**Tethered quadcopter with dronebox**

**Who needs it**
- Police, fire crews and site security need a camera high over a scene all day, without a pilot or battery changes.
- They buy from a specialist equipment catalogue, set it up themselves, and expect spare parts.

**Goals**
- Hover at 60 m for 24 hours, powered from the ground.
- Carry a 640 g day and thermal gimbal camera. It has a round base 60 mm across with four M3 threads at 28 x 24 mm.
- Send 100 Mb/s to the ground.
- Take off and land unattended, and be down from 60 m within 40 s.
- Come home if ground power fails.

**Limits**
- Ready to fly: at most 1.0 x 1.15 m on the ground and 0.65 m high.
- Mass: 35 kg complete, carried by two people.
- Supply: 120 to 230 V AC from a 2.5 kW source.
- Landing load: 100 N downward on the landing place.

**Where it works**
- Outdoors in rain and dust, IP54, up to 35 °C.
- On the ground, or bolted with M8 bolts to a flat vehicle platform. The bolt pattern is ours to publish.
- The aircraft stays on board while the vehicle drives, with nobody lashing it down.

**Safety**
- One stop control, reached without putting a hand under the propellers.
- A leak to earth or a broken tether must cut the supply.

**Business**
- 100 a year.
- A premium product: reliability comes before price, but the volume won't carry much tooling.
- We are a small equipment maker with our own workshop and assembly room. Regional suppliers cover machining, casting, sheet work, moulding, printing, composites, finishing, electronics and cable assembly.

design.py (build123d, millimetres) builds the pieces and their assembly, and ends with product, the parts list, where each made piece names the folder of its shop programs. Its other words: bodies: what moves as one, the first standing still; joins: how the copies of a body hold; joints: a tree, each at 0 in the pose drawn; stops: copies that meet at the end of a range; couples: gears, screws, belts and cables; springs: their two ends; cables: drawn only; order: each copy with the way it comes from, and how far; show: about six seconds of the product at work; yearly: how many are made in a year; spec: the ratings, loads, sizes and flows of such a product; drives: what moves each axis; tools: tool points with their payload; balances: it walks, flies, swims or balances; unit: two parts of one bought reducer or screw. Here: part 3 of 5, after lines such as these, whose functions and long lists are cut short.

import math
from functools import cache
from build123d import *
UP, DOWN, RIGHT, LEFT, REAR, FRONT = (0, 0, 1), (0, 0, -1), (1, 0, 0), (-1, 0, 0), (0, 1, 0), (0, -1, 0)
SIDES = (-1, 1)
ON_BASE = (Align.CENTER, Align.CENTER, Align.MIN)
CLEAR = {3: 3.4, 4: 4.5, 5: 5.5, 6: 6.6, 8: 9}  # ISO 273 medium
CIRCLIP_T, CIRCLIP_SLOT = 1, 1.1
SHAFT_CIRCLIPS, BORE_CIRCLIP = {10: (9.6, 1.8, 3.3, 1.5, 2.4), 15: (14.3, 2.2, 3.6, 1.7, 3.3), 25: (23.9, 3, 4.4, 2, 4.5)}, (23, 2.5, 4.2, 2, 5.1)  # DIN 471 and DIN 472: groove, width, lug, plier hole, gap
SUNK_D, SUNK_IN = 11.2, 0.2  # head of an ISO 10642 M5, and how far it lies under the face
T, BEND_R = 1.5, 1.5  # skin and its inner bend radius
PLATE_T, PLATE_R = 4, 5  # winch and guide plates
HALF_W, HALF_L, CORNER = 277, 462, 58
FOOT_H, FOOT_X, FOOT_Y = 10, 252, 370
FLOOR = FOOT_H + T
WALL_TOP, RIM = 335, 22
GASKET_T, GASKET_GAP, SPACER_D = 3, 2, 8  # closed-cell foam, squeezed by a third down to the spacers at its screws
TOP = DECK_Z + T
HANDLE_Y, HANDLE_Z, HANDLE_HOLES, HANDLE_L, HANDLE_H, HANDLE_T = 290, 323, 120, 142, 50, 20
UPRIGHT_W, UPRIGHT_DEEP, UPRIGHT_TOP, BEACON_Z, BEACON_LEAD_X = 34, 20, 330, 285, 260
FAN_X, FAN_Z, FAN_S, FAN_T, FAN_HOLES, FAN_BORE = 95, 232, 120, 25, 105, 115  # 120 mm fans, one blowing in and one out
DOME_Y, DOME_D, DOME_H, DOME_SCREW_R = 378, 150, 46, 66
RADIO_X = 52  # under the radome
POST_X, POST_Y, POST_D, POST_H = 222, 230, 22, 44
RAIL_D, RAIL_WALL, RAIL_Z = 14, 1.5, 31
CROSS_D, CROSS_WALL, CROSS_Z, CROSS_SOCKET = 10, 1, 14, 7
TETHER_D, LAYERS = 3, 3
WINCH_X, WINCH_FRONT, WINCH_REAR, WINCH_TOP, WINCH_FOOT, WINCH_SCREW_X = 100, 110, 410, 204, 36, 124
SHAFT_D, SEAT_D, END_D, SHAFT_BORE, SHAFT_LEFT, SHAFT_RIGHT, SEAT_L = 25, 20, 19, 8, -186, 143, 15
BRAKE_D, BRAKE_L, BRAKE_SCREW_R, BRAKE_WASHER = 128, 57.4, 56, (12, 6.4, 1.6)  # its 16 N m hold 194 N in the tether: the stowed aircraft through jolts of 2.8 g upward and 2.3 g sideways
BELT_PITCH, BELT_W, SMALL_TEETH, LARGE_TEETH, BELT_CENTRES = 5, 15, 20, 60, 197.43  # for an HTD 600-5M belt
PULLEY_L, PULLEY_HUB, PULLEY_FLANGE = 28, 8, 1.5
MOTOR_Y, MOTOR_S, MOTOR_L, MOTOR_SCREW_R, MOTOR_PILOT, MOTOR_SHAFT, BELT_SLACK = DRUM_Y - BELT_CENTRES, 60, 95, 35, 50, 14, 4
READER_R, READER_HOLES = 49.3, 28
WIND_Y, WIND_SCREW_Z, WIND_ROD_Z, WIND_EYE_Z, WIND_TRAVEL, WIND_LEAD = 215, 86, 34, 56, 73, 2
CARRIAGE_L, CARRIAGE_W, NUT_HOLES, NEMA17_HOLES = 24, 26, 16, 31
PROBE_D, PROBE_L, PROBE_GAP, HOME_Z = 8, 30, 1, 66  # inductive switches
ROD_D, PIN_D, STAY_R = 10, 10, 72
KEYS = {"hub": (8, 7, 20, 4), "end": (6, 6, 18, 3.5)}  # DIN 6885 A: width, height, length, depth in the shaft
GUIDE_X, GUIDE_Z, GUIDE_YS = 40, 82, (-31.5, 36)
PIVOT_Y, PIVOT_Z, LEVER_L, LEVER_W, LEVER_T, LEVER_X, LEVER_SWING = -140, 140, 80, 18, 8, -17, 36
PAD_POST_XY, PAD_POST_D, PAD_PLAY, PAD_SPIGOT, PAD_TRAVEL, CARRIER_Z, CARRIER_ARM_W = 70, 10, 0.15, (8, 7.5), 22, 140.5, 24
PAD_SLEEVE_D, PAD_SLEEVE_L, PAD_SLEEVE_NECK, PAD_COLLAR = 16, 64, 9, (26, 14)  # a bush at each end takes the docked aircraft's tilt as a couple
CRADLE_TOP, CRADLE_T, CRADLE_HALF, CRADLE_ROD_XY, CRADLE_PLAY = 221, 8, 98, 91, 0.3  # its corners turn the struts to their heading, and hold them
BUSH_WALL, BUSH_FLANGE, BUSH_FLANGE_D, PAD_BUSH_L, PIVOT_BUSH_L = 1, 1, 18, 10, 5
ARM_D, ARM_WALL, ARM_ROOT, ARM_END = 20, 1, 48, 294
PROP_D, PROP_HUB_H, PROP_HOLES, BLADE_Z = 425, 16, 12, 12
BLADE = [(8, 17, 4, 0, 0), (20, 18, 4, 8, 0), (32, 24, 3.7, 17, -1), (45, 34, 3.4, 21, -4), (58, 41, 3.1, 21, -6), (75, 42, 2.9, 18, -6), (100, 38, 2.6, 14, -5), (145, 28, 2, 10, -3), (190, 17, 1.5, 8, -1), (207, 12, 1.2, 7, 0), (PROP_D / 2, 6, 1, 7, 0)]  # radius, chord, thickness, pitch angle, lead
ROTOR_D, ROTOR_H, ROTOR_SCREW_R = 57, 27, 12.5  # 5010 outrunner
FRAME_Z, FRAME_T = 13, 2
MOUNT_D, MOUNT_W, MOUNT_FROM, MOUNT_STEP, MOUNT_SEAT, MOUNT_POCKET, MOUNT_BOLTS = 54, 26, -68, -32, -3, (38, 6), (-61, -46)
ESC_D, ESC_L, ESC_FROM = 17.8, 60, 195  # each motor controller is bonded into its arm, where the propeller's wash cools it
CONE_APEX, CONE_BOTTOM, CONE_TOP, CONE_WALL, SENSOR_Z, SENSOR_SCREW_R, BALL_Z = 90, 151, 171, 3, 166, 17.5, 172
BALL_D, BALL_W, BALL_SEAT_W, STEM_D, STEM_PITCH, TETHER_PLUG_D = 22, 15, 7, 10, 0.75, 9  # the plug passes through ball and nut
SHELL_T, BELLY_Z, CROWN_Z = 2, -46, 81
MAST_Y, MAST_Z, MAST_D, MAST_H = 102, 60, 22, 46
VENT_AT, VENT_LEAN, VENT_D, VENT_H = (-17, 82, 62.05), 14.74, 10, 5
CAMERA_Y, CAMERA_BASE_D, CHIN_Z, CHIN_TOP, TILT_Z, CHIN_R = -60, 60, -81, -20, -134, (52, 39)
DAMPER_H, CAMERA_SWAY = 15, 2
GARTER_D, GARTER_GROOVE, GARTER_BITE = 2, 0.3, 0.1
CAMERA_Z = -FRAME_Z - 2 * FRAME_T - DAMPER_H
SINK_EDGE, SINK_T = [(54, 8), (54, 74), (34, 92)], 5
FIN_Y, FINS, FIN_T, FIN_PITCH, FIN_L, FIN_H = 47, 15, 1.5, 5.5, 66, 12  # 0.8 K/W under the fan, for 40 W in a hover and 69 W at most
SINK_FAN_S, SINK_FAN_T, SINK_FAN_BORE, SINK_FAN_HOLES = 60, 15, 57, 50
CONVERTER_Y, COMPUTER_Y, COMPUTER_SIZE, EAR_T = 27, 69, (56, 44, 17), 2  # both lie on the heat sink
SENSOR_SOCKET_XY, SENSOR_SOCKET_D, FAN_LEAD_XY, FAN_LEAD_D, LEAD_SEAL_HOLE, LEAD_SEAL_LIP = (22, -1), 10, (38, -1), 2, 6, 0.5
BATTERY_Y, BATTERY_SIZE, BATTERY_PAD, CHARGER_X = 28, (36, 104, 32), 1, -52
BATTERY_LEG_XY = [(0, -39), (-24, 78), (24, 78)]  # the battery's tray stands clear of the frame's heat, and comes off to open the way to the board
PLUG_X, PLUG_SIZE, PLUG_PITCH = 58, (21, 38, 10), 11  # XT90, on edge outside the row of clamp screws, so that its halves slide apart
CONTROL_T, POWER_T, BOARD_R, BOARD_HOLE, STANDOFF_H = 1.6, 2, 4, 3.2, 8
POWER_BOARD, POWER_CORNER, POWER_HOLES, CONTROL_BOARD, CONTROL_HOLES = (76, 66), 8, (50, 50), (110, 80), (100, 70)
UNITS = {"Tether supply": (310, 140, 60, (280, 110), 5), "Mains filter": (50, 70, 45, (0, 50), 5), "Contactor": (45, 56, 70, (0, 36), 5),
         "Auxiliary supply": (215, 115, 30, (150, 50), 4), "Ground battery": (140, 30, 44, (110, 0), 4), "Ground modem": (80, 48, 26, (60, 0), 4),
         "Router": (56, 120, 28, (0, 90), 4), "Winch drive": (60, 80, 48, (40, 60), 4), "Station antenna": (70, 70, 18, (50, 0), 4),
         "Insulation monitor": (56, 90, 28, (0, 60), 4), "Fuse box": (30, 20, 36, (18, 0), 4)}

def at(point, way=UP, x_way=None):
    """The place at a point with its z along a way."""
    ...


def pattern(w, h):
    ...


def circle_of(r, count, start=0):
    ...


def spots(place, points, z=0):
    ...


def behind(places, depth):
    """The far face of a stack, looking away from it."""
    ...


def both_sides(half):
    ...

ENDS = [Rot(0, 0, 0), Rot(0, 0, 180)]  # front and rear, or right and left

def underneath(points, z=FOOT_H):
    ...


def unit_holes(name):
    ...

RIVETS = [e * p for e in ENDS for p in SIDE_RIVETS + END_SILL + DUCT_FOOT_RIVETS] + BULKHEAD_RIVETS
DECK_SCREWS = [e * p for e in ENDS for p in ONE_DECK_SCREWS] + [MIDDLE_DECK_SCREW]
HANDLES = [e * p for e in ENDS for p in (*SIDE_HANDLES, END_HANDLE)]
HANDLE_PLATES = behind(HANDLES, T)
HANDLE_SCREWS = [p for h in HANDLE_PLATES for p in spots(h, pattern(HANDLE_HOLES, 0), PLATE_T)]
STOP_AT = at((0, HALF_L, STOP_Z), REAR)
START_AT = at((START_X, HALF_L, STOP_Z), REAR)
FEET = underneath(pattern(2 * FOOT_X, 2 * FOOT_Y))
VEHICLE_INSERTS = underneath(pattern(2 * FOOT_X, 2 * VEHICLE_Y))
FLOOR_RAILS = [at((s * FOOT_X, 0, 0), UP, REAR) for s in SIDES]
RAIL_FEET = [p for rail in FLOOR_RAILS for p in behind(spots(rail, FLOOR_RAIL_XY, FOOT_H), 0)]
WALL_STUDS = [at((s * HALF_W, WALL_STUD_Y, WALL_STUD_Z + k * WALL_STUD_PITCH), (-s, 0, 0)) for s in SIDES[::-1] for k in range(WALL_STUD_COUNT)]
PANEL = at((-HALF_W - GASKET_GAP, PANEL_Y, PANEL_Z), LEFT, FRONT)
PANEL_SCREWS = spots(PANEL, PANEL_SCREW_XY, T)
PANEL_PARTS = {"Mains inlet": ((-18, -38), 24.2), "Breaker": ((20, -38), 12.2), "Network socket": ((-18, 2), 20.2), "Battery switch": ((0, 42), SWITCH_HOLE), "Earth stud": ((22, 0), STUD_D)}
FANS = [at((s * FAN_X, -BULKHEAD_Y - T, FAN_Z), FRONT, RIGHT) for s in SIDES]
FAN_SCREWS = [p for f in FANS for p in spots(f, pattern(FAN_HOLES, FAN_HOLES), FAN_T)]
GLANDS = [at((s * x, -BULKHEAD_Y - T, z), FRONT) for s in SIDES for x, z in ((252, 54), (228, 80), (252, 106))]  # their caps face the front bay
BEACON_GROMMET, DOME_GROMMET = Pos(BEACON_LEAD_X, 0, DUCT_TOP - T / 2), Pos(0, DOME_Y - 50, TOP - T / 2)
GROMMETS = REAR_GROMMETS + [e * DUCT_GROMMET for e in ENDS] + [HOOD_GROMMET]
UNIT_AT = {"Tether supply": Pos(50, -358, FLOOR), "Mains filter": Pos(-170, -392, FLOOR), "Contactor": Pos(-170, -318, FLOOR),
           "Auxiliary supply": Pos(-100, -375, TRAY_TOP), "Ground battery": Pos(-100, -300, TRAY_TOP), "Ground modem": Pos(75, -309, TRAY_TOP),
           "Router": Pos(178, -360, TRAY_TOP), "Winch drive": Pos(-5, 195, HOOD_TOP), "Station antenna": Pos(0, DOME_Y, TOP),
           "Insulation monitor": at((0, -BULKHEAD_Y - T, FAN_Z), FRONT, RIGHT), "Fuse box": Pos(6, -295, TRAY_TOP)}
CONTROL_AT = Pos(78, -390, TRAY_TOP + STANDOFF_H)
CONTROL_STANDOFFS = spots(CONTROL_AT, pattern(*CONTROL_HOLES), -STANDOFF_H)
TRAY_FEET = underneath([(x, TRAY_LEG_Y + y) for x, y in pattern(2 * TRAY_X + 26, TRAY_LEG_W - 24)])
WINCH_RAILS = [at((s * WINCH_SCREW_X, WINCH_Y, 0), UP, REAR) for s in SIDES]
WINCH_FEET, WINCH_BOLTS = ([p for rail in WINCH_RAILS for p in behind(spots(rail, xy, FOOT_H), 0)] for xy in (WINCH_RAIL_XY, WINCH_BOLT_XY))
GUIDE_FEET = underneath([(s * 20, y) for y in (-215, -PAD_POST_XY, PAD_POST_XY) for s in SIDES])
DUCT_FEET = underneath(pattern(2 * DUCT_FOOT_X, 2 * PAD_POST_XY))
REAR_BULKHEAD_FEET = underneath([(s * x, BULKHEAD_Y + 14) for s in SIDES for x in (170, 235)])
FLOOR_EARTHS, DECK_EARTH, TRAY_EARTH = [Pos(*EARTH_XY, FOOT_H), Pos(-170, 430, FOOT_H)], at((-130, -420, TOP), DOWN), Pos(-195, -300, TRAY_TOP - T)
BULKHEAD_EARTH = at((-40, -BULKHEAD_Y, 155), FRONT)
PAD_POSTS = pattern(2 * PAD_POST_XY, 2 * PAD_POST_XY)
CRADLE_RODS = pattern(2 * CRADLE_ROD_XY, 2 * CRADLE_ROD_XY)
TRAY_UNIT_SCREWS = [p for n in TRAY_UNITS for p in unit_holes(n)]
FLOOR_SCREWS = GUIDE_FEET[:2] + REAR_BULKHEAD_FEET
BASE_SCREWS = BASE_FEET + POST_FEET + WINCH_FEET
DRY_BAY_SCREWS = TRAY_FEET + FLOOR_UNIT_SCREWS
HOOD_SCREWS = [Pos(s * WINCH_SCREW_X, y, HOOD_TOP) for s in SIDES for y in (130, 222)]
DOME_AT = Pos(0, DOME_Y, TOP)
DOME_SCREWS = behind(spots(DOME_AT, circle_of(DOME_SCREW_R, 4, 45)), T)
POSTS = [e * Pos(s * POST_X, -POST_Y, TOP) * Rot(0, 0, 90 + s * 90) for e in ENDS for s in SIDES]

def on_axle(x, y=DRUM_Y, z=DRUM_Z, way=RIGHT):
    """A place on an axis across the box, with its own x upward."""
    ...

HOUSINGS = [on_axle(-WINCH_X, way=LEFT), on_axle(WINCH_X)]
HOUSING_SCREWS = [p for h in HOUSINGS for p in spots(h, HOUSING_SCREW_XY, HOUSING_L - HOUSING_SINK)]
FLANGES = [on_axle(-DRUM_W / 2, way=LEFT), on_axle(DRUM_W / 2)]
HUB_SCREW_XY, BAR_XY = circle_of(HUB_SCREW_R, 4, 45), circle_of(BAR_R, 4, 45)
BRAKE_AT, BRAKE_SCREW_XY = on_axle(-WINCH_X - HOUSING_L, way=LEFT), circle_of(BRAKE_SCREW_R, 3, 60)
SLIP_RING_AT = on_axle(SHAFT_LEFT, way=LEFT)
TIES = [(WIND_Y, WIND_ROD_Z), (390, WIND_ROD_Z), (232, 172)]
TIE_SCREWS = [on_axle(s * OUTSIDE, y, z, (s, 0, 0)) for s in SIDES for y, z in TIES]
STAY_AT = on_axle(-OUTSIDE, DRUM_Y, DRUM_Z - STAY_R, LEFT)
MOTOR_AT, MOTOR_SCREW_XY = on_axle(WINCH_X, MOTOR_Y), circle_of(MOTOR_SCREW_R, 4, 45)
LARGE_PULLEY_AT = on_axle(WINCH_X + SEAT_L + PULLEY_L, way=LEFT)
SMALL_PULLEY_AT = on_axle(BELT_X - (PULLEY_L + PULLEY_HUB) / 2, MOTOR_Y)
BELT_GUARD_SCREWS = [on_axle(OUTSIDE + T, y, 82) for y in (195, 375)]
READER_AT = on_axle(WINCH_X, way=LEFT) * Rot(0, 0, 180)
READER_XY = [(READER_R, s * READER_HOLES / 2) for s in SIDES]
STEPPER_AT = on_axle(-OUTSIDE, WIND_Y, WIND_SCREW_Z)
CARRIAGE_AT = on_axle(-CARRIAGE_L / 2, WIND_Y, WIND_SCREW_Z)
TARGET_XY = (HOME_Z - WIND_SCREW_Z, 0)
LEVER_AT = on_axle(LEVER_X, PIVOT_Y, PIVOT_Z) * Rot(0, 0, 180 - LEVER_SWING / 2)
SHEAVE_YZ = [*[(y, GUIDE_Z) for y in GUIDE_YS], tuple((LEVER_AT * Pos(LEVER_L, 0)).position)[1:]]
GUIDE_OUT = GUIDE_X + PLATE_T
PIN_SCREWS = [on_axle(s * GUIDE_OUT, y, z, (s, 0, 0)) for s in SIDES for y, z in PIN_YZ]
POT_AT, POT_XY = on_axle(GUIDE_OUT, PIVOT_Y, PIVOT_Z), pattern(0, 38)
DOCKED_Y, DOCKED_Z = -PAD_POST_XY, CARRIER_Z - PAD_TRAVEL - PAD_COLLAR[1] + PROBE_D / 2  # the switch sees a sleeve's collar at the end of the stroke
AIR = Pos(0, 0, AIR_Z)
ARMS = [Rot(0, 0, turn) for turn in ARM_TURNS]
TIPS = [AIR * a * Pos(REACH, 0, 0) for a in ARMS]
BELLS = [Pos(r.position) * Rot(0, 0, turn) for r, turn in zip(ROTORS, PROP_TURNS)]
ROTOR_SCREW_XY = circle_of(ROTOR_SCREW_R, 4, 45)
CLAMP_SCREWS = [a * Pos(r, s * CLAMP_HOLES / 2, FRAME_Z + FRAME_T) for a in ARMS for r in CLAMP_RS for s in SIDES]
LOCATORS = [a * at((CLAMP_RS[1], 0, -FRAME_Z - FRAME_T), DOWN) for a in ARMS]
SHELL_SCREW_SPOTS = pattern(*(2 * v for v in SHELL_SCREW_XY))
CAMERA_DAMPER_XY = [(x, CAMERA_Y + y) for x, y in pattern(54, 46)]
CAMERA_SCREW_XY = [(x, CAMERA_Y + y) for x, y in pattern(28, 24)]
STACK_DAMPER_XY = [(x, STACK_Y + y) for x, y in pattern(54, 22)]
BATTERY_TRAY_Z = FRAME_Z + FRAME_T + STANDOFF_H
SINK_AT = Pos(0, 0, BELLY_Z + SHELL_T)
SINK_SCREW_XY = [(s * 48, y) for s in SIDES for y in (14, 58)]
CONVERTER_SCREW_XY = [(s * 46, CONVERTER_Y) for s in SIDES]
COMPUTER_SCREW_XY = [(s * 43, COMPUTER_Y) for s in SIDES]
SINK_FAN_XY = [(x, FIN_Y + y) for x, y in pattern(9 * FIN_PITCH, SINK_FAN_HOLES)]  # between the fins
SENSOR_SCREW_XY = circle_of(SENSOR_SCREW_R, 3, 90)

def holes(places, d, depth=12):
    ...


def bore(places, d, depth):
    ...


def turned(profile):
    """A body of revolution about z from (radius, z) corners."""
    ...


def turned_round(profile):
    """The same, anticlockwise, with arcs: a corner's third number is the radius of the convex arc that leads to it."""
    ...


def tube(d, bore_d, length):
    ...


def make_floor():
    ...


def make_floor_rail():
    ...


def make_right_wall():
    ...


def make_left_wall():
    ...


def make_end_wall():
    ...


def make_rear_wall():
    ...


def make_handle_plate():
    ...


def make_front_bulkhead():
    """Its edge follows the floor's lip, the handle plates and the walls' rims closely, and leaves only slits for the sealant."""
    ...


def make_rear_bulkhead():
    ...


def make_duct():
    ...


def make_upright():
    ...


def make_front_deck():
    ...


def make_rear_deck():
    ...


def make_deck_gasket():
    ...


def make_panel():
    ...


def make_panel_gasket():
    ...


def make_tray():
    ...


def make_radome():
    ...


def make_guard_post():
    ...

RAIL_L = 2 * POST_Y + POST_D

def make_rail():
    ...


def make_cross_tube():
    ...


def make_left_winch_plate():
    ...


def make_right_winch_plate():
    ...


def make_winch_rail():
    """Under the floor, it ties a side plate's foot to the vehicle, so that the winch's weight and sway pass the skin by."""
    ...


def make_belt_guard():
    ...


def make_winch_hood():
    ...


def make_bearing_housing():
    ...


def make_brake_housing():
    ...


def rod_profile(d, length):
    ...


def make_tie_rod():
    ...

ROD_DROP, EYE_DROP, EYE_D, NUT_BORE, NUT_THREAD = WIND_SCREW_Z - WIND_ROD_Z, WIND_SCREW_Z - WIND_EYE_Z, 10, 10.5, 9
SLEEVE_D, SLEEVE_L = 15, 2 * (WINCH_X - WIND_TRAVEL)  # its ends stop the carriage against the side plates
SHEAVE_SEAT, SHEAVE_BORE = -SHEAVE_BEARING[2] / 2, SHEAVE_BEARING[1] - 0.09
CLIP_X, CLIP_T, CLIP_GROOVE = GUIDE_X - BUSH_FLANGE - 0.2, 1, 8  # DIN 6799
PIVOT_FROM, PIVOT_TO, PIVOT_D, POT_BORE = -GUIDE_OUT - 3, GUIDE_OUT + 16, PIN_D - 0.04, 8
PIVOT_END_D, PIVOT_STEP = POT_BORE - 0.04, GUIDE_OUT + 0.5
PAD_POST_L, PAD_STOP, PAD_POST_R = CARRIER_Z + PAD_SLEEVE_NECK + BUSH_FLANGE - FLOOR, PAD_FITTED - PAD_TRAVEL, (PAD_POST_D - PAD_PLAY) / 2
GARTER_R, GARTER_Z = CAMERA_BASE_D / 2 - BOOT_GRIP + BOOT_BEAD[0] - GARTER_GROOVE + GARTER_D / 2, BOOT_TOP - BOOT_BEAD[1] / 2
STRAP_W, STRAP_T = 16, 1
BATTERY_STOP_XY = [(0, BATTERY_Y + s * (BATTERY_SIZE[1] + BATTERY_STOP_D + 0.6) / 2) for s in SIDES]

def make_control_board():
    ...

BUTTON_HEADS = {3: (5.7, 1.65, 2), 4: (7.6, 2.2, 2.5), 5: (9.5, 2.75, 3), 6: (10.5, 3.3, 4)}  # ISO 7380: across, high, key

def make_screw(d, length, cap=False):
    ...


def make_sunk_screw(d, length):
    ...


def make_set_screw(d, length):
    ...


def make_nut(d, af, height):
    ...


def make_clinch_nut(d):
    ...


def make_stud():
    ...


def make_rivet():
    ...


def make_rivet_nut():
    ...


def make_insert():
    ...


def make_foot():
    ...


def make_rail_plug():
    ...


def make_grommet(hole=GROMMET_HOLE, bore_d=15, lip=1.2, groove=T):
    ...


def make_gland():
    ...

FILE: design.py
def make_shaft_circlip(d, t=CIRCLIP_T):
    groove, width, lug, eye, gap = SHAFT_CIRCLIPS[d]
    r, across = groove / 2, gap / 2 + eye
    with BuildPart() as ring:
        with BuildSketch():
            with Locations((0, 0.2 * width)):
                Circle(r + 0.8 * width)
            with Locations(*[(s * across, -0.6 * r) for s in SIDES]):
                Rectangle(2 * eye, r + lug, align=(Align.CENTER, Align.MAX))
            Circle(r + lug, mode=Mode.INTERSECT)
            Circle(r, mode=Mode.SUBTRACT)
            Rectangle(gap, r + 2 * lug, align=(Align.CENTER, Align.MAX), mode=Mode.SUBTRACT)
        extrude(amount=t)
        holes([Pos(s * across, -math.sqrt((r + lug - eye) ** 2 - across ** 2)) for s in SIDES], eye)
    return ring.part


def make_bore_circlip():
    groove, width, lug, eye, gap = BORE_CIRCLIP
    r, across = groove / 2, gap / 2 + eye
    with BuildPart() as ring:
        with BuildSketch():
            Circle(r)
            with Locations((0, -0.2 * width)):
                Circle(r - 0.8 * width, mode=Mode.SUBTRACT)
            with Locations((0, -r)):
                Rectangle(gap + 4 * eye, 2 * (lug + 1))
            Circle(r, mode=Mode.INTERSECT)
            Rectangle(gap, 2 * r, align=(Align.CENTER, Align.MAX), mode=Mode.SUBTRACT)
        extrude(amount=CIRCLIP_T)
        holes([Pos(s * across, -math.sqrt((r - lug + eye) ** 2 - across ** 2)) for s in SIDES], eye)
    return ring.part


def make_key(kind):
    width, height, length, _ = KEYS[kind]
    with BuildPart() as key:
        with BuildSketch():
            SlotOverall(length, width)
        extrude(amount=height)
    return key.part


def make_damper(d, waist):
    r, neck = d / 2, waist / 2
    with BuildPart() as damper:
        add(turned([(0, 0), (r, 0), (r, 2), (neck, 5), (neck, DAMPER_H - 5), (r, DAMPER_H - 2), (r, DAMPER_H), (0, DAMPER_H)]))
        holes([Pos(), Pos(0, 0, DAMPER_H)], 3, 3.5)
    return damper.part


# Bought units

def make_handle():
    half = HANDLE_L / 2
    with BuildPart() as handle:
        with BuildSketch(Plane.XZ) as side:
            Polygon(*both_sides([(half, 0), (half - 2, 22), (half - 26, HANDLE_H)]), align=None)
            Polygon(*both_sides([(half - 25, 0), (half - 27, 20), (half - 38, HANDLE_H - 16)]), align=None, mode=Mode.SUBTRACT)
            fillet(side.vertices().filter_by(lambda v: v.Y > 1), 8)
        extrude(amount=HANDLE_T / 2, both=True)
        fillet(handle.edges().filter_by(lambda e: abs(e.center().Y) > HANDLE_T / 2 - 0.1 and e.center().Z > 1), 4)
        holes(spots(Pos(), pattern(HANDLE_HOLES, 0)), 6)
    return handle.part


def socket(place, w, h, deep=6):
    """A plain socket on a unit's face."""
    with Locations(place):
        Box(w, h, deep, align=ON_BASE)
        with Locations((0, 0, 1)):
            Box(w - 2, h - 2, deep, align=ON_BASE, mode=Mode.SUBTRACT)


UNIT_THREAD = {4: 5, 5: 9}


def make_unit(name, *faces):
    """A cased unit with a lid, tapped in its base, with a socket in each of the faces named."""
    length, width, height, hole_pattern, d = UNITS[name]
    with BuildPart() as unit:
        with BuildSketch():
            RectangleRounded(length, width, 2)
        extrude(amount=height)
        chamfer(unit.edges().group_by(Axis.Z)[-1], 1)
        if length > 200:
            with Locations((length / 8, 0, height)), GridLocations(10, 0, int(length / 18), 1):
                Box(4, 0.7 * width, 3, mode=Mode.SUBTRACT)  # vents
        for way in faces:
            face = at((way[0] * length / 2, way[1] * width / 2, height / 2), way, Vector(UP).cross(Vector(way)))
            with Locations(face):
                Box(0.6 * (width if way[0] else length), 0.45 * height, 6, mode=Mode.SUBTRACT)
        holes(spots(Pos(), pattern(*hole_pattern)), d, UNIT_THREAD[d])
    return unit.part


def make_winch_drive():
    length, width, height = UNITS["Winch drive"][:3]
    with BuildPart() as drive:
        add(make_unit("Winch drive", LEFT))
        with Locations(*spots(Pos(), pattern(length - 10, width - 10), height)):
            add(make_screw(3, 4))  # the lid's screws
    return drive.part


def make_drive_fins():
    length, width, height = UNITS["Winch drive"][:3]
    with BuildPart() as fins:
        with Locations((length / 2, 0, 1)):
            Box(3, width - 4, height - 3, align=(Align.MIN, Align.CENTER, Align.MIN))
            with GridLocations(0, 8, 1, 10):
                Box(12, 2, height - 3, align=(Align.MIN, Align.CENTER, Align.MIN))
    return fins.part


def make_module(length, width, height, faces=(FRONT,)):
    """A potted module with a socket in each of the faces named."""
    with BuildPart() as module:
        with BuildSketch():
            RectangleRounded(length, width, 2)
        extrude(amount=height)
        chamfer(module.edges().group_by(Axis.Z)[-1], 0.8)
        with Locations(*[at((way[0] * length / 2, way[1] * width / 2, height / 2), way, UP) for way in faces]):
            Box(min(0.5 * height, 6), 0.5 * min(length, width), 5, mode=Mode.SUBTRACT)
    return module.part


def make_motor_controller():
    with BuildPart() as controller:
        add(turned(rod_profile(ESC_D, ESC_L)))
        holes([Pos(), Pos(0, 0, ESC_L)], ESC_D - 1.6, 1)  # its potted ends
    return controller.part


def make_converter():
    with BuildPart() as converter:
        with Locations((0, CONVERTER_Y)):
            Box(100, 36, EAR_T, align=ON_BASE)
            Box(82, 36, 10, align=ON_BASE)
        holes(spots(Pos(), CONVERTER_SCREW_XY), CLEAR[3])
    return converter.part

def make_vision_computer():
    with BuildPart() as computer:
        with Locations((0, COMPUTER_Y)):
            add(make_module(*COMPUTER_SIZE, (LEFT, RIGHT)))
            Box(94, 16, EAR_T, align=ON_BASE)
        holes(spots(Pos(), COMPUTER_SCREW_XY), CLEAR[3])
    return computer.part


def make_battery_pad():
    with BuildPart() as pad:
        Box(*BATTERY_SIZE[:2], BATTERY_PAD, align=ON_BASE)
    return pad.part


def make_power_plug():
    with BuildPart() as plug:
        Box(*PLUG_SIZE, align=ON_BASE)
        chamfer(plug.edges().filter_by(Axis.Y).group_by(Axis.X)[-1], 2.5)  # its key against reversal
        holes([at((x, y, PLUG_SIZE[2] / 2), REAR) for x, y in pattern(PLUG_PITCH, PLUG_SIZE[1])], 5.5, 3)
    return plug.part


def make_strap():
    width, height = BATTERY_SIZE[0], BATTERY_SIZE[2] + BATTERY_PAD
    with BuildPart() as strap:
        with Locations((0, 0, (height - FRAME_T) / 2)):
            Box(width + 2 * STRAP_T, STRAP_W, height + FRAME_T + 2 * STRAP_T)
            Box(width, STRAP_W, height + FRAME_T, mode=Mode.SUBTRACT)
    return strap.part


def make_panel_part(d, collar, rise, deep, cup=0):
    """A round panel part with a threaded body: collar on z = 0, body behind."""
    with BuildPart() as part:
        add(turned([(0, -deep), (d / 2 - 1, -deep), (d / 2 - 1, -12), (d / 2, -12), (d / 2, 0), (collar / 2, 0), (collar / 2, 2), (d / 2, 3), (d / 2, rise - 0.5), (d / 2 - 0.5, rise), (0, rise)]))
        if cup:
            bore([Pos(0, 0, rise)], d - 4, cup)
    return part.part


def make_stop_button():
    return turned([(0, -47), (10, -47), (10, -13), (11, -13), (11, 0), (14.75, 0), (14.75, 11), (9, 11), (9, 20), (15, 20), (15, 35), (11, 39), (0, 39)])


def make_tether_plug():
    r = TETHER_PLUG_D / 2
    return turned([(0, -6), (r - 2, -6), (r - 2, 0), (r, 0), (r, 18), (r - 1, 20), (2.5, 30), (TETHER_D / 2, 30), (TETHER_D / 2, 26), (0, 26)])


def make_boot_clip():
    with BuildPart() as clip:
        Torus(GARTER_R - GARTER_BITE, GARTER_D / 2)
    return clip.part


def make_sensor_socket():
    r = SENSOR_SOCKET_D / 2
    return turned([(0, -12), (r, -12), (r, 0), (6.5, 0), (6.5, 3), (4, 3), (4, -4), (0, -4)])


def make_sensor_plug():
    return turned([(0, -6.5), (4, -6.5), (4, 0), (5, 0), (5, 4.5), (6.25, 5), (6.25, 28), (4, 36.5), (0, 36.5)])


def make_probe():
    r = PROBE_D / 2
    return turned([(0, 0), (r - 0.7, 0), (r - 0.7, -0.5), (r, -1), (r, -PROBE_L), (0, -PROBE_L)])


def make_vent():
    r = VENT_D / 2
    return turned([(0, 1), (2, 1), (2, 0), (r, 0), (r, VENT_H - 2), (r - 2, VENT_H), (0, VENT_H)])


def make_beacon():
    return turned([(0, 0), (11, 0), (11, 14), (9, 21), (5, 25), (0, 26)])


def make_antenna():
    r = MAST_D / 2
    return turned([(0, -11), (4, -11), (4, 0), (r, 0), (r, 6), (r - 1.5, 9), (r - 1.5, MAST_H - 12), (r + 0.5, MAST_H - 10), (r + 0.5, MAST_H - 2), (r - 1.5, MAST_H), (0, MAST_H)])


def make_fan(side=FAN_S, deep=FAN_T, bore_d=FAN_BORE, pitch=FAN_HOLES):
    with BuildPart() as fan:
        with BuildSketch():
            RectangleRounded(side, side, side / 17)
            Circle(bore_d / 2, mode=Mode.SUBTRACT)
        extrude(amount=deep)
        Cylinder(0.175 * side, deep - 1, align=ON_BASE)
        with PolarLocations(0.325 * side, 4, 45):
            Box(side / 3, side / 24, 0.12 * deep, align=ON_BASE)
        with Locations((0, 0, 0.54 * deep)), PolarLocations(0.308 * side, 7):
            Box(0.3 * side, 0.216 * side, 1.5, rotation=(35, 0, 0))
        holes(spots(Pos(), pattern(pitch, pitch)), 4.3, deep)
    return fan.part


def make_sink_fan():
    with BuildPart() as fan:
        add(make_fan(SINK_FAN_S, SINK_FAN_T, SINK_FAN_BORE, SINK_FAN_HOLES))
        for d in (31, 41, 51):
            add(tube(d, d - 3, 1.5))  # finger guard
    return fan.part


def make_filter_hood():
    with BuildPart() as hood:
        with BuildSketch():
            RectangleRounded(FAN_S + 6, FAN_S + 6, 5)
        extrude(amount=24)
        chamfer(hood.edges().group_by(Axis.Z)[-1], 3)
        bore([Pos(0, 0, 20)], FAN_BORE, 20)
        with Locations((0, 0, 22)), GridLocations(0, 12, 1, 7):
            Box(84, 5, 12, rotation=(-35, 0, 0), mode=Mode.SUBTRACT)  # louvres
        holes(spots(Pos(), pattern(FAN_HOLES, FAN_HOLES)), 4, 9)
    return hood.part


def make_pulley(teeth, bore_d, key_w, key_top, hub):
    r = teeth * BELT_PITCH / (2 * math.pi) - 0.572
    with BuildPart() as pulley:
        with BuildSketch(Plane.XY.offset(PULLEY_HUB)):
            Circle(r)
            with PolarLocations(r - 0.55, teeth):
                Circle(1.62, mode=Mode.SUBTRACT)
        extrude(amount=PULLEY_L - PULLEY_HUB)
        with Locations((0, 0, PULLEY_HUB), (0, 0, PULLEY_L - PULLEY_FLANGE)):
            Cylinder(r + 2.3, PULLEY_FLANGE, align=ON_BASE)
        Cylinder(hub / 2, PULLEY_HUB, align=ON_BASE)
        holes([Pos()], bore_d, PULLEY_L)
        Box(key_top, key_w, 2 * PULLEY_L, align=(Align.MIN, Align.CENTER, Align.CENTER), mode=Mode.SUBTRACT)
        bore([at((0, hub / 2, PULLEY_HUB / 2), REAR)], 5, hub / 2)
    return pulley.part


def make_belt():
    small, large = (n * BELT_PITCH / (2 * math.pi) for n in (SMALL_TEETH, LARGE_TEETH))
    lean = math.asin((large - small) / BELT_CENTRES)
    with BuildPart() as belt:  # drawn without its teeth
        for out, mode in ((1.17, Mode.ADD), (-0.57, Mode.SUBTRACT)):
            a, b = ((x - (r + out) * math.sin(lean), (r + out) * math.cos(lean)) for x, r in ((0, small), (BELT_CENTRES, large)))
            with BuildSketch():
                with BuildLine():
                    Line(a, b)
                    ThreePointArc(b, (BELT_CENTRES + large + out, 0), (b[0], -b[1]))
                    Line((b[0], -b[1]), (a[0], -a[1]))
                    ThreePointArc((a[0], -a[1]), (-small - out, 0), a)
                make_face()
            extrude(amount=BELT_W / 2, both=True, mode=mode)
    return belt.part


def make_winch_motor():
    with BuildPart() as motor:
        with BuildSketch() as face:
            Rectangle(MOTOR_S, MOTOR_S)
            chamfer(face.vertices(), 3)
        extrude(amount=-MOTOR_L)
        Cylinder(MOTOR_PILOT / 2, 3, align=ON_BASE)
        bore([Pos(0, 0, 3)], 40.2, 70)
        Cylinder(20.1, 3, align=ON_BASE)
        holes([Pos()], MOTOR_SHAFT + 0.1, 4)
        holes(spots(Pos(), MOTOR_SCREW_XY), 5, 9)
        socket(at((0, 0, -MOTOR_L), DOWN), 18, 18, 10)
    return motor.part


def make_winch_motor_rotor():
    with BuildPart() as rotor:
        add(turned([(0, -66.95), (20, -66.95), (20, -0.05), (MOTOR_SHAFT / 2, -0.05), (MOTOR_SHAFT / 2, 34.5), (MOTOR_SHAFT / 2 - 0.5, 35), (0, 35)]))
        with Locations((MOTOR_SHAFT / 2, 0, 21)):
            Box(4, 5, 22)  # its key
    return rotor.part


def make_brake():
    with BuildPart() as brake:
        r = BRAKE_D / 2
        add(turned([(19, 0), (r, 0), (r, 9), (50, 9), (50, 18), (r, 18), (r, BRAKE_L - 1), (r - 1, BRAKE_L), (17.2, BRAKE_L), (17.2, 18.05), (46.5, 18.05), (46.5, 8.95), (19, 8.95)]))
        with Locations(*spots(Pos(), BRAKE_SCREW_XY, 9)):
            Cylinder(5, 9, align=ON_BASE)
        holes(spots(Pos(), BRAKE_SCREW_XY), 6.4, BRAKE_L)
    return brake.part


def make_brake_disc():
    with BuildPart() as disc:
        add(turned([(END_D / 2, 9.2), (46, 9.2), (46, 17.8), (17, 17.8), (17, 29), (END_D / 2, 29)]))
        Box(END_D / 2 + 2.8, KEYS["end"][0], 60, align=(Align.MIN, Align.CENTER, Align.CENTER), mode=Mode.SUBTRACT)
    return disc.part


def make_slip_ring_stator():
    with BuildPart() as stator:
        add(turned([(9, 2), (22, 2), (22, 44), (20, 46), (0, 46), (0, 40.1), (12.1, 40.1), (12.1, 4.9), (9, 4.9)]))
        with Locations((-19, 0, -6)):
            Box(2, 18, 10, align=ON_BASE)
        with BuildSketch(Plane.XY.offset(-6)):
            with Locations((-(STAY_R + 28) / 2, 0)):
                Rectangle(STAY_R - 12, 18)  # cranked torque tab
            with Locations((-STAY_R - 6, 0)):
                SlotCenterToCenter(12, PIN_D + 0.2, mode=Mode.SUBTRACT)
        extrude(amount=2)
    return stator.part


def make_slip_ring_rotor():
    with BuildPart() as rotor:
        add(turned([(END_D / 2, -12), (15, -12), (15, 1.5), (8.9, 1.5), (8.9, 5), (12, 5), (12, 40), (0, 40), (0, 6), (SHAFT_BORE / 2, 6), (SHAFT_BORE / 2, 0), (END_D / 2, 0)]))
        bore([at((0, 15, -6), REAR)], 5, 15)
    return rotor.part


def make_encoder_ring():
    with BuildPart() as ring:
        add(turned([(SHAFT_D / 2, 1), (31.83, 1), (31.83, 11), (19.5, 11), (19.5, 19), (SHAFT_D / 2, 19)]))
        bore([at((0, 19.5, 15), REAR)], 5, 19.5)
    return ring.part


def make_encoder_reader():
    with BuildPart() as reader:
        with Locations((READER_R - 17, 0)):
            Box(25, 35, 10, align=(Align.MIN, Align.CENTER, Align.MIN))
        holes(spots(Pos(), READER_XY), CLEAR[3])
    return reader.part


def make_stepper():
    with BuildPart() as stepper:
        with BuildSketch() as face:
            Rectangle(42.3, 42.3)
            chamfer(face.vertices(), 4.5)
        extrude(amount=-40)
        Cylinder(11, 2, align=ON_BASE)
        holes([Pos()], 8.1, 3)
        bore([Pos(0, 0, -2.95)], 22.1, 30.1)
        holes(spots(Pos(), pattern(NEMA17_HOLES, NEMA17_HOLES)), 3, 4.5)
    return stepper.part


def make_lead_screw():
    return turned([(0, -33), (11, -33), (11, -3), (4, -3), (4, 199.5), (3.5, 200), (0, 200)])


def make_lead_nut():
    with BuildPart() as nut:
        add(turned([(4.05, -3.5), (11, -3.5), (11, 0), (5.1, 0), (5.1, 11.5), (4.05, 11.5)]))
        holes(spots(Pos(), circle_of(NUT_HOLES / 2, 4)), 3.5, 4)
    return nut.part


def make_wind_eye():
    half, r, groove = CARRIAGE_W / 2, EYE_D / 2, SHAFT_CIRCLIPS[EYE_D][0] / 2
    return turned_round([(r, -half - 2.5), (r, -half - CIRCLIP_SLOT), (groove, -half - CIRCLIP_SLOT), (groove, -half), (r, -half), (r, half), (7, half), (7, half + 2),
                         (6.1, half + 2), (5.1, half + 1.3, 1.1), (2.5, -3, 58), (3.7, -half - 1.8, 58), (4.5, -half - 2.5, 0.8)])


def make_potentiometer():
    with BuildPart() as pot:
        with BuildSketch():
            SlotOverall(46, 10, rotation=90)
        extrude(amount=2)
        Cylinder(14, 9, align=ON_BASE)
        holes([Pos()], 12.1, 10)
        bore([Pos(0, 0, 7.05)], 20.1, 4.1)
        holes(spots(Pos(), POT_XY), CLEAR[3])
    return pot.part


COLLAR_R, COLLAR_Z, COLLAR_SCREW_L = 7.5, 12.5, 4


def make_potentiometer_rotor():
    with BuildPart() as rotor:
        add(turned([(POT_BORE / 2, 1.5), (6, 1.5), (6, 3), (10, 3), (10, 7), (6, 7), (6, 9.5), (COLLAR_R, 9.5), (COLLAR_R, 15.5), (POT_BORE / 2, 15.5)]))
        bore([at((0, COLLAR_R, COLLAR_Z), REAR)], 3, COLLAR_R)
    return rotor.part


def make_angle_sensor():
    ball = BALL_Z - SENSOR_Z
    low, high = (ball + s * BALL_SEAT_W / 2 for s in SIDES)
    with BuildPart() as sensor:
        add(turned([(11.5, 0), (21.5, 0), (21.5, 4), (14, 4), (14, high), (10, high), (10, low), (11.5, low)]))
        with Locations((0, 0, ball)):
            Sphere(BALL_D / 2 + 0.03, mode=Mode.SUBTRACT)
        holes(spots(Pos(), SENSOR_SCREW_XY), CLEAR[3])
    return sensor.part


def make_sensor_ball():
    with BuildPart() as ball:
        Sphere(BALL_D / 2)
        Box(BALL_D, BALL_D, BALL_W, mode=Mode.INTERSECT)
        holes([Pos()], STEM_D + 0.05)
    return ball.part


def make_rotor_base():
    with BuildPart() as base:
        with BuildSketch():
            Circle(24.5)
            with PolarLocations(24.5, 4, 45):
                Circle(8.3, mode=Mode.SUBTRACT)
        extrude(amount=4)
        Cylinder(10, 22, align=ON_BASE)
        holes(spots(Pos(), circle_of(ROTOR_SCREW_R, 4)), 3, 4.5)
        holes([Pos()], 10.1, ROTOR_H)
    return base.part


def make_rotor_windings():
    with BuildPart() as windings:
        add(turned([(10, 5), (24, 5), (24, 9), (25, 9), (25, 19), (24, 19), (24, 22), (10, 22)]))
        with PolarLocations(21, 12):
            Box(15, 2, 2 * ROTOR_H, mode=Mode.SUBTRACT)
    return windings.part


def make_rotor_bell():
    r = ROTOR_D / 2
    with BuildPart() as bell:
        add(turned([(0, 0.5), (5, 0.5), (5, 22.05), (9, 22.05), (9, 24.5), (25.25, 24.5), (25.25, 4.5), (r, 4.5), (r, ROTOR_H - 1.6), (r - 0.6, ROTOR_H - 1), (9, ROTOR_H - 1), (9, ROTOR_H), (2, ROTOR_H), (2, ROTOR_H + 5), (0, ROTOR_H + 5)]))
        with BuildSketch(Plane.XY.offset(24)):
            with PolarLocations(17.3, 6, 30):
                RectangleRounded(14, 10, 2)
        extrude(amount=3, mode=Mode.SUBTRACT)
        holes(spots(Pos(), pattern(PROP_HOLES, 0), ROTOR_H), 3, 4.5)
    return bell.part


@cache
def make_propeller(hand):
    """hand 1 lifts when it turns anticlockwise, seen from above."""
    with BuildPart() as blade:
        for r, chord, thick, angle, lead in BLADE:
            with BuildSketch(Plane.YZ.offset(r)):
                with BuildLine(Plane(Pos(hand * lead, BLADE_Z + r / 100) * Rot(0, 0, hand * angle))):
                    nose, tail = (hand * chord / 2, 0), (-hand * chord / 2, 0)
                    Spline(nose, (hand * chord * 0.2, 0.7 * thick), tail)
                    Spline(nose, (hand * chord * 0.2, -0.3 * thick), tail)
                make_face()
        loft(ruled=True)
    with BuildPart() as propeller:
        with PolarLocations(0, 2):
            add(blade.part)
        add(turned([(0, 0), (9.5, 0), (9.5, BLADE_Z - 5), (12, BLADE_Z - 3), (12, PROP_HUB_H), (0, PROP_HUB_H)]))
        holes([Pos()], 4.05, PROP_HUB_H)
        holes(spots(Pos(), pattern(PROP_HOLES, 0)), 3.2, PROP_HUB_H)
    return propeller.part


HEAD_R, HEAD_HALF, HEAD_FACE = 45, 28, -28


def make_camera_base():
    tall = CAMERA_Z - CHIN_Z
    with BuildPart() as base:
        add(turned([(0, 0), (CAMERA_BASE_D / 2 - 1, 0), (CAMERA_BASE_D / 2, -2), (CAMERA_BASE_D / 2, -tall), (10.05, -tall), (10.05, 5 - tall), (14.1, 5 - tall), (14.1, 12 - tall), (0, 12 - tall)]))
        holes([Pos(x, y - CAMERA_Y) for x, y in CAMERA_SCREW_XY], 3, 5)
    return base.part


def make_camera_yoke():
    top = CHIN_Z - TILT_Z
    with BuildPart() as yoke:
        add(turned([(0, top + 11.95), (14, top + 11.95), (14, top + 5.05), (10, top + 5.05), (10, top - 0.5), (37, top - 0.5), (37, top - 4), (34, top - 7), (0, top - 7)]))
        for s in SIDES:
            with BuildSketch(Plane.YZ.offset(s * (HEAD_HALF + 0.3))):
                Circle(21)
                Polygon((-21, 0), (21, 0), (13, top - 2), (-13, top - 2), align=None)
            extrude(amount=s * 9)
        chamfer(yoke.edges().filter_by(lambda e: abs(e.center().X) > HEAD_HALF + 9 and e.center().Z < top - 10), 2.5)
        holes([at((0, 0, 0), RIGHT)], 14.1, HEAD_HALF + 6)
    return yoke.part


LENS_Z, LENS_D, WINDOW_Z, WINDOW_SIZE = 7, 40, -26, (44, 11)


def make_camera_head():
    with BuildPart() as head:
        Cylinder(HEAD_R, 2 * HEAD_HALF, rotation=(0, 90, 0))
        split(bisect_by=Plane.XZ.offset(-HEAD_FACE), keep=Keep.BOTTOM)
        chamfer(head.edges().filter_by(GeomType.CIRCLE), 3)
        Cylinder(7, 2 * HEAD_HALF + 11.9, rotation=(0, 90, 0))
        with Locations(at((0, HEAD_FACE, LENS_Z), FRONT)):
            Cylinder(LENS_D / 2 + 2.5, 3, align=ON_BASE)
        holes([at((0, HEAD_FACE, LENS_Z), FRONT)], LENS_D, 3)
        with Locations((0, HEAD_FACE, WINDOW_Z)):
            Box(WINDOW_SIZE[0], 4, WINDOW_SIZE[1], mode=Mode.SUBTRACT)
    return head.part


def make_camera_lens():
    return turned([(0, -3), (LENS_D / 2, -3), (LENS_D / 2, 0), (14, 1.4), (7, 2.2), (0, 2.5)])


def make_camera_window():
    with BuildPart() as window:
        Box(WINDOW_SIZE[0], 1.6, WINDOW_SIZE[1], align=(Align.CENTER, Align.MAX, Align.CENTER))
    return window.part


def copies(part, places):
    return [place * part for place in places]


def on_air(points, z, way=UP):
    return [AIR * at((x, y, z), way, RIGHT) for x, y in points]


def lifted(places, z):
    return [p * Pos(0, 0, z) for p in places]


def panel_part(name):
    return PANEL * Pos(*PANEL_PARTS[name][0], T)


UPPER_FACE, LOWER_FACE = FRAME_Z + FRAME_T, -FRAME_Z - FRAME_T
SHAFT_AT = on_axle(0)
EYE_AT, SLEEVE_AT = at((0, WIND_Y, WIND_EYE_Z), FRONT), on_axle(-SLEEVE_L / 2, WIND_Y, WIND_ROD_Z)
SHEAVES = [on_axle(0, y, z) for y, z in SHEAVE_YZ]
PIVOT_AT = LEVER_AT * Pos(0, 0, -LEVER_X)
CROSS_TUBES = [e * Pos(0, -POST_Y, TOP + CROSS_Z) for e in ENDS]
BEACONS = [e * at((HALF_W - 2 * T, 0, BEACON_Z), LEFT) for e in ENDS]
PANEL_NUTS = {"Mains inlet": (24, 30, 4), "Breaker": (12, 15, 3), "Network socket": (20, 25, 3), "Battery switch": (22, 27, 6)}  # thread, across flats, height
ESCS, BUNGS = ([AIR * a * at((r, 0, 0), RIGHT, REAR) for a in ARMS] for r in (ESC_FROM, ARM_ROOT))
CAMERA_AT = AIR * Pos(0, CAMERA_Y, TILT_Z)
DAMPERS = on_air(CAMERA_DAMPER_XY, LOWER_FACE - DAMPER_H) + on_air(STACK_DAMPER_XY, UPPER_FACE)
POWER_STANDOFFS = on_air(pattern(*POWER_HOLES), -FRAME_Z)
BATTERY_AT = AIR * Pos(0, BATTERY_Y, BATTERY_TRAY_Z + FRAME_T)
BATTERY_STOPS, BATTERY_LEGS = on_air(BATTERY_STOP_XY, BATTERY_TRAY_Z + FRAME_T), on_air(BATTERY_LEG_XY, UPPER_FACE)
PLUG_Z = UPPER_FACE + PLUG_SIZE[0] / 2
POWER_PLUGS = [AIR * at((s * (PLUG_X - PLUG_SIZE[2] / 2), 0, s * PLUG_Z), (s, 0, 0), (0, 0, s)) for s in SIDES]  # the converter's under the frame, the battery's on it
SENSOR_SOCKET_AT = AIR * at((*SENSOR_SOCKET_XY, BELLY_Z), DOWN)
TETHER_SOCKET_AT, SOCKET_RISE = AIR * at((0, 0, BELLY_Z), DOWN), 4
PROBES = [on_axle(WIND_TRAVEL + CARRIAGE_L / 2 + BUTTON_HEADS[4][1] + PROBE_GAP, WIND_Y, HOME_Z, LEFT), on_axle(PAD_POST_XY - PAD_COLLAR[0] / 2 - PROBE_GAP, DOCKED_Y, DOCKED_Z)]
PROBE_NUTS = [p for x, y, z in ((WINCH_X, WIND_Y, HOME_Z), (GUIDE_X, DOCKED_Y, DOCKED_Z)) for p in (on_axle(x, y, z, LEFT), on_axle(x + PLATE_T, y, z))]
PAD_SLEEVES = spots(Pos(), PAD_POSTS, CARRIER_Z)
PAD_BUSHES = behind(lifted(PAD_SLEEVES, PAD_SLEEVE_NECK + BUSH_FLANGE), 0) + lifted(PAD_SLEEVES, -PAD_SLEEVE_L - BUSH_FLANGE)
MOUNT_BOLT_PLACES = [t * Pos(u, 0, FRAME_Z) for t in TIPS for u in MOUNT_BOLTS]
SENSOR_AT = Pos(0, 0, SENSOR_Z)
COLLAR_SCREW = POT_AT * at((0, PIVOT_END_D / 2 + COLLAR_SCREW_L, COLLAR_Z), REAR)
EARTH_STUDS = [*behind([panel_part("Earth stud")], 0), *FLOOR_EARTHS, *[e * DECK_EARTH for e in ENDS], TRAY_EARTH, BULKHEAD_EARTH]
LEAD_GROMMETS = [AIR * Pos(0, CAMERA_Y, LOWER_FACE + FRAME_T / 2), DOME_GROMMET, *[e * BEACON_GROMMET for e in ENDS]]
RAIL_ENDS = [at((s * POST_X, t * RAIL_L / 2, TOP + RAIL_Z), (0, t, 0)) for t in SIDES for s in SIDES]
INSERTS = lifted(DOME_SCREWS, -T) + on_air(SHELL_SCREW_SPOTS, -FRAME_Z, DOWN) + lifted(MOUNT_BOLT_PLACES, -2 * FRAME_Z) + spots(SENSOR_AT, SENSOR_SCREW_XY)

# Screws: standard, thread, length, places
SCREWS = {
    "Deck screw": ("ISO7380", 4, 10, DECK_SCREWS),
    "Panel screw": ("ISO7380", 4, 10, PANEL_SCREWS),
    "Hood screw": ("ISO7380", 4, 10, HOOD_SCREWS),
    "Foot screw": ("ISO7380", 4, 8, lifted(FEET, 2.8)),
    "Floor screw": ("ISO7380", 5, 10, FLOOR_SCREWS),
    "Base screw": ("ISO10642", 5, 20, lifted(BASE_SCREWS, FOOT_H - SUNK_IN)),
    "Rail screw": ("ISO10642", 5, 16, lifted(RAIL_FEET, FOOT_H - SUNK_IN)),
    "Dry bay screw": ("ISO7380", 5, 10, DRY_BAY_SCREWS),
    "Handle screw": ("ISO7380", 6, 16, HANDLE_SCREWS),
    "Monitor screw": ("ISO7380", 4, 6, unit_holes("Insulation monitor")),
    "Fan screw": ("ISO7380", 4, 35, FAN_SCREWS),
    "Unit screw": ("ISO7380", 4, 6, TRAY_UNIT_SCREWS + unit_holes("Winch drive") + unit_holes("Station antenna")),
    "Board screw": ("ISO7380", 3, 5, behind(CONTROL_STANDOFFS, T) + lifted(CONTROL_STANDOFFS, STANDOFF_H + CONTROL_T) + behind(POWER_STANDOFFS, FRAME_T) + lifted(POWER_STANDOFFS, STANDOFF_H + POWER_T)
                    + behind(BATTERY_STOPS, FRAME_T)),
    "Tray screw": ("ISO7380", 3, 5, behind(BATTERY_LEGS, FRAME_T) + lifted(BATTERY_LEGS, STANDOFF_H + FRAME_T)),
    "Radome screw": ("ISO7380", 3, 6, DOME_SCREWS),
    "Post screw": ("ISO7380", 5, 10, behind(POSTS, T)),
    "Housing screw": ("ISO4762", 4, 10, HOUSING_SCREWS),
    "Hub screw": ("ISO7380", 4, 12, [p for f in FLANGES for p in spots(f, HUB_SCREW_XY, PLATE_T)]),
    "Bar screw": ("ISO7380", 5, 14, [p for f in FLANGES for p in spots(f, BAR_XY, PLATE_T)]),
    "Tie screw": ("ISO7380", 5, 14, TIE_SCREWS),
    "Motor screw": ("ISO7380", 5, 12, spots(MOTOR_AT, MOTOR_SCREW_XY, PLATE_T)),
    "Brake screw": ("ISO4762", 6, 70, spots(BRAKE_AT, BRAKE_SCREW_XY, BRAKE_L + BRAKE_WASHER[2])),
    "Guard screw": ("ISO7380", 4, 6, BELT_GUARD_SCREWS),
    "Reader screw": ("ISO7380", 3, 14, spots(READER_AT, READER_XY, 10)),
    "Stepper screw": ("ISO7380", 3, 8, spots(STEPPER_AT, pattern(NEMA17_HOLES, NEMA17_HOLES), PLATE_T)),
    "Carriage screw": ("ISO7380", 3, 10, behind(spots(CARRIAGE_AT, pattern(NUT_HOLES, 0)), 3.5)),
    "Target screw": ("ISO7380", 4, 8, [CARRIAGE_AT * Pos(*TARGET_XY, CARRIAGE_L)]),
    "Pin screw": ("ISO7380", 4, 12, PIN_SCREWS + behind([STAY_AT], PLATE_T)),
    "Guide axle screw": ("ISO7380", 5, 55, behind(SHEAVES[:2], GUIDE_OUT)),
    "Arm axle screw": ("ISO7380", 5, 30, behind(SHEAVES[2:], -LEVER_X)),
    "Potentiometer screw": ("ISO7380", 3, 6, spots(POT_AT, POT_XY, 2)),
    "Pad screw": ("ISO7380", 5, 10, spots(Pos(), PAD_POSTS, FLOOR + PAD_POST_L + 1.2)),
    "Cradle screw": ("ISO7380", 5, 14, underneath(CRADLE_RODS, CARRIER_Z) + spots(Pos(), CRADLE_RODS, CRADLE_TOP)),
    "Clamp screw": ("ISO4762", 3, 35, [AIR * p for p in CLAMP_SCREWS]),
    "Locating screw": ("ISO7380", 3, 8, [AIR * p for p in LOCATORS]),
    "Damper screw": ("ISO7380", 3, 5, behind(DAMPERS, FRAME_T) + lifted(DAMPERS, DAMPER_H + FRAME_T)),
    "Camera screw": ("ISO7380", 3, 6, on_air(CAMERA_SCREW_XY, CAMERA_Z + FRAME_T)),
    "Computer screw": ("ISO7380", 3, 6, spots(AIR * SINK_AT, COMPUTER_SCREW_XY, SINK_T + EAR_T)),
    "Sink screw": ("ISO7380", 3, 6, behind(spots(AIR * SINK_AT, SINK_SCREW_XY), SHELL_T)),
    "Converter screw": ("ISO7380", 3, 6, spots(AIR * SINK_AT, CONVERTER_SCREW_XY, SINK_T + EAR_T)),
    "Sink fan screw": ("ISO7380", 3, 30, behind(spots(AIR * SINK_AT, SINK_FAN_XY), FIN_H + SINK_FAN_T)),
    "Shell screw": ("ISO4762", 3, 12, on_air(SHELL_SCREW_SPOTS, -21, DOWN)),
    "Rotor screw": ("ISO7380", 3, 8, [p for t in TIPS for p in behind(spots(t, ROTOR_SCREW_XY), FRAME_Z - MOUNT_POCKET[1])]),
    "Mount screw": ("ISO7380", 3, 30, MOUNT_BOLT_PLACES),
    "Sensor screw": ("ISO7380", 3, 8, spots(SENSOR_AT, SENSOR_SCREW_XY, 4)),
    "Propeller screw": ("ISO7380", 3, 20, [p for b in BELLS for p in spots(b, pattern(PROP_HOLES, 0), ROTOR_H + PROP_HUB_H)]),
}
SEALING_SCREWS = ("Deck screw", "Panel screw", "Dry bay screw", "Handle screw", "Post screw", "Monitor screw")
SET_SCREW_L = 6
SET_SCREWS = [place * at((0, d / 2 + SET_SCREW_L, z), REAR) for place, d, z in (
    (on_axle(WINCH_X, way=LEFT), SHAFT_D, 15), (LARGE_PULLEY_AT, END_D, PULLEY_HUB / 2),
    (SMALL_PULLEY_AT, MOTOR_SHAFT, PULLEY_HUB / 2), (SLIP_RING_AT, END_D, -6))] + lifted(POSTS, RAIL_Z + RAIL_D / 2 + SET_SCREW_L)
SMALL_NUTS = behind(DECK_SCREWS, 2 * T + GASKET_GAP) + behind(PANEL_SCREWS, 2 * T + GASKET_GAP) + behind(FEET, T) + behind(HOOD_SCREWS, T + PLATE_T)

LARGE_NUTS = behind(TRAY_FEET, 2 * T) + behind(WINCH_FEET + GUIDE_FEET, T + PLATE_T) + behind(REAR_BULKHEAD_FEET + DUCT_FEET, 2 * T) + behind(RAIL_FEET, T)
SPACERS = lifted(DECK_SCREWS + PANEL_SCREWS, -T - GASKET_GAP)
CIRCLIP_PLAY = (CIRCLIP_SLOT - CIRCLIP_T) / 2
CLAMP_NUTS = behind(SCREWS["Clamp screw"][3], 2 * UPPER_FACE)
AXLE_WASHERS = lifted(SHEAVES, -SHEAVE_SEAT)
CLIPS = [PIVOT_AT * Pos(0, 0, s * (CLIP_X - CLIP_T / 2) - CLIP_T / 2) for s in SIDES]


def screws(name):
    standard, d, length, places = SCREWS[name]
    return copies(make_sunk_screw(d, length) if standard == "ISO10642" else make_screw(d, length, standard == "ISO4762"), places)


if __name__ == "__main__":
    assembly = Compound(children=[
        Location() * make_floor(),  # Floor-1
        ENDS[0] * make_right_wall(),  # Right wall-1
        ENDS[1] * make_left_wall(),  # Left wall-1
        ENDS[0] * make_end_wall(),  # End wall-1
        ENDS[1] * make_rear_wall(),  # Rear wall-1
        Location() * make_front_bulkhead(),  # Front bulkhead-1
        Location() * make_rear_bulkhead(),  # Rear bulkhead-1
        *copies(make_duct(), ENDS),  # Cable duct
        *copies(make_upright(), ENDS),  # Upright
        ENDS[0] * make_front_deck(),  # Front deck-1
        ENDS[1] * make_rear_deck(),  # Rear deck-1
        *copies(make_deck_gasket(), lifted(ENDS, WALL_TOP)),  # Deck gasket
        PANEL * make_panel(),  # Connector panel-1
        PANEL * Pos(0, 0, -GASKET_GAP) * make_panel_gasket(),  # Panel gasket-1
        Location() * make_tray(),  # Electronics tray-1
        DOME_AT * make_radome(),  # Radome-1
        *copies(make_guard_post(), POSTS),  # Guard post
        *copies(make_rail(), [at((s * POST_X, -RAIL_L / 2, TOP + RAIL_Z), REAR) for s in SIDES]),  # Guard rail
        *copies(make_rail_plug(), RAIL_ENDS),  # Rail plug
        *copies(make_cross_tube(), CROSS_TUBES),  # Cross tube
        *copies(make_handle(), HANDLES),  # Handle
        *copies(make_handle_plate(), HANDLE_PLATES),  # Handle plate
        *copies(tube(SPACER_D, 4.3, GASKET_GAP), SPACERS),  # Gasket spacer
        *copies(make_foot(), FEET),  # Foot
        *copies(make_rivet_nut(), VEHICLE_INSERTS),  # Vehicle insert
        *copies(make_floor_rail(), FLOOR_RAILS),  # Floor rail
        *copies(make_rivet(), RIVETS),  # Rivet
        *copies(make_clinch_nut(4), SMALL_NUTS),  # Clinch nut M4
        *copies(make_clinch_nut(5), LARGE_NUTS),  # Clinch nut M5
        *copies(make_stud(), EARTH_STUDS),  # Earth stud
        *copies(make_stud(), WALL_STUDS),  # Wall stud
        *copies(make_insert(), INSERTS),  # Insert
        *copies(make_set_screw(5, SET_SCREW_L), SET_SCREWS),  # Set screw
        *copies(make_grommet(), GROMMETS),  # Grommet
        *copies(make_gland(), GLANDS),  # Gland
        *copies(make_nut(16, 22, 5), behind(GLANDS, T)),  # Gland nut
        *copies(make_beacon(), BEACONS),  # Beacon
        *copies(make_fan(), [FANS[0], *behind(lifted(FANS[1:], FAN_T), 0)]),  # Fan
        *copies(make_filter_hood(), behind(FANS, T)),  # Filter hood
        panel_part("Mains inlet") * make_panel_part(24, 32, 14, 26, 10),  # Mains inlet-1
        panel_part("Breaker") * make_panel_part(12, 16, 12, 36),  # Breaker-1
        panel_part("Network socket") * make_panel_part(20, 27, 14, 24, 10),  # Network socket-1
        panel_part("Battery switch") * make_panel_part(22, 29.5, 20, 40),  # Battery switch-1
        STOP_AT * make_stop_button(),  # Stop button-1
        *copies(make_nut(*PANEL_NUTS["Mains inlet"]), behind([panel_part("Mains inlet")], T)),  # Mains inlet nut
        *copies(make_nut(*PANEL_NUTS["Breaker"]), behind([panel_part("Breaker")], T)),  # Breaker nut
        *copies(make_nut(*PANEL_NUTS["Network socket"]), behind([panel_part("Network socket")], T)),  # Network socket nut
        *copies(make_nut(*PANEL_NUTS["Battery switch"]), behind([panel_part("Battery switch")], T)),  # Battery switch nut
        *copies(make_nut(*PANEL_NUTS["Battery switch"]), behind([STOP_AT], T)),  # Stop button nut
        START_AT * make_panel_part(16, 18, 5, 30),  # Start button-1
        *copies(make_nut(16, 19, 3), behind([START_AT], T)),  # Start button nut
        UNIT_AT["Tether supply"] * make_unit("Tether supply", LEFT, REAR),  # Tether supply-1
        UNIT_AT["Mains filter"] * make_unit("Mains filter", LEFT, RIGHT),  # Mains filter-1
        UNIT_AT["Contactor"] * make_unit("Contactor", RIGHT, REAR),  # Contactor-1
        UNIT_AT["Auxiliary supply"] * make_unit("Auxiliary supply", LEFT, RIGHT),  # Auxiliary supply-1
        UNIT_AT["Ground battery"] * make_unit("Ground battery", RIGHT, LEFT),  # Ground battery-1
        UNIT_AT["Fuse box"] * make_unit("Fuse box", RIGHT, LEFT),  # Fuse box-1
        UNIT_AT["Ground modem"] * make_unit("Ground modem", REAR, RIGHT, LEFT, FRONT),  # Ground modem-1
        UNIT_AT["Router"] * make_unit("Router", LEFT, REAR, RIGHT),  # Router-1
        UNIT_AT["Winch drive"] * make_winch_drive(),  # Winch drive-1
        UNIT_AT["Winch drive"] * make_drive_fins(),  # Winch drive fins-1
        UNIT_AT["Station antenna"] * make_unit("Station antenna", FRONT),  # Station antenna-1
        Pos(RADIO_X, DOME_Y, TOP) * make_module(24, 36, 9),  # Ground radio-1
        UNIT_AT["Insulation monitor"] * make_unit("Insulation monitor", FRONT, REAR),  # Insulation monitor-1
        CONTROL_AT * make_control_board(),  # Control board-1
        *copies(make_nut(3, 5.5, STANDOFF_H), CONTROL_STANDOFFS + POWER_STANDOFFS),  # Standoff

        Location() * make_left_winch_plate(),  # Left winch plate-1
        Location() * make_right_winch_plate(),  # Right winch plate-1
        *copies(make_winch_rail(), WINCH_RAILS),  # Winch rail
        Location() * make_belt_guard(),  # Belt guard-1
        Location() * make_winch_hood(),  # Winch hood-1
        *copies(make_tie_rod(), [on_axle(-WINCH_X, y, z) for y, z in TIES]),  # Tie rod
        HOUSINGS[0] * make_brake_housing(),  # Brake housing-1
        HOUSINGS[1] * make_bearing_housing(),  # Bearing housing-1
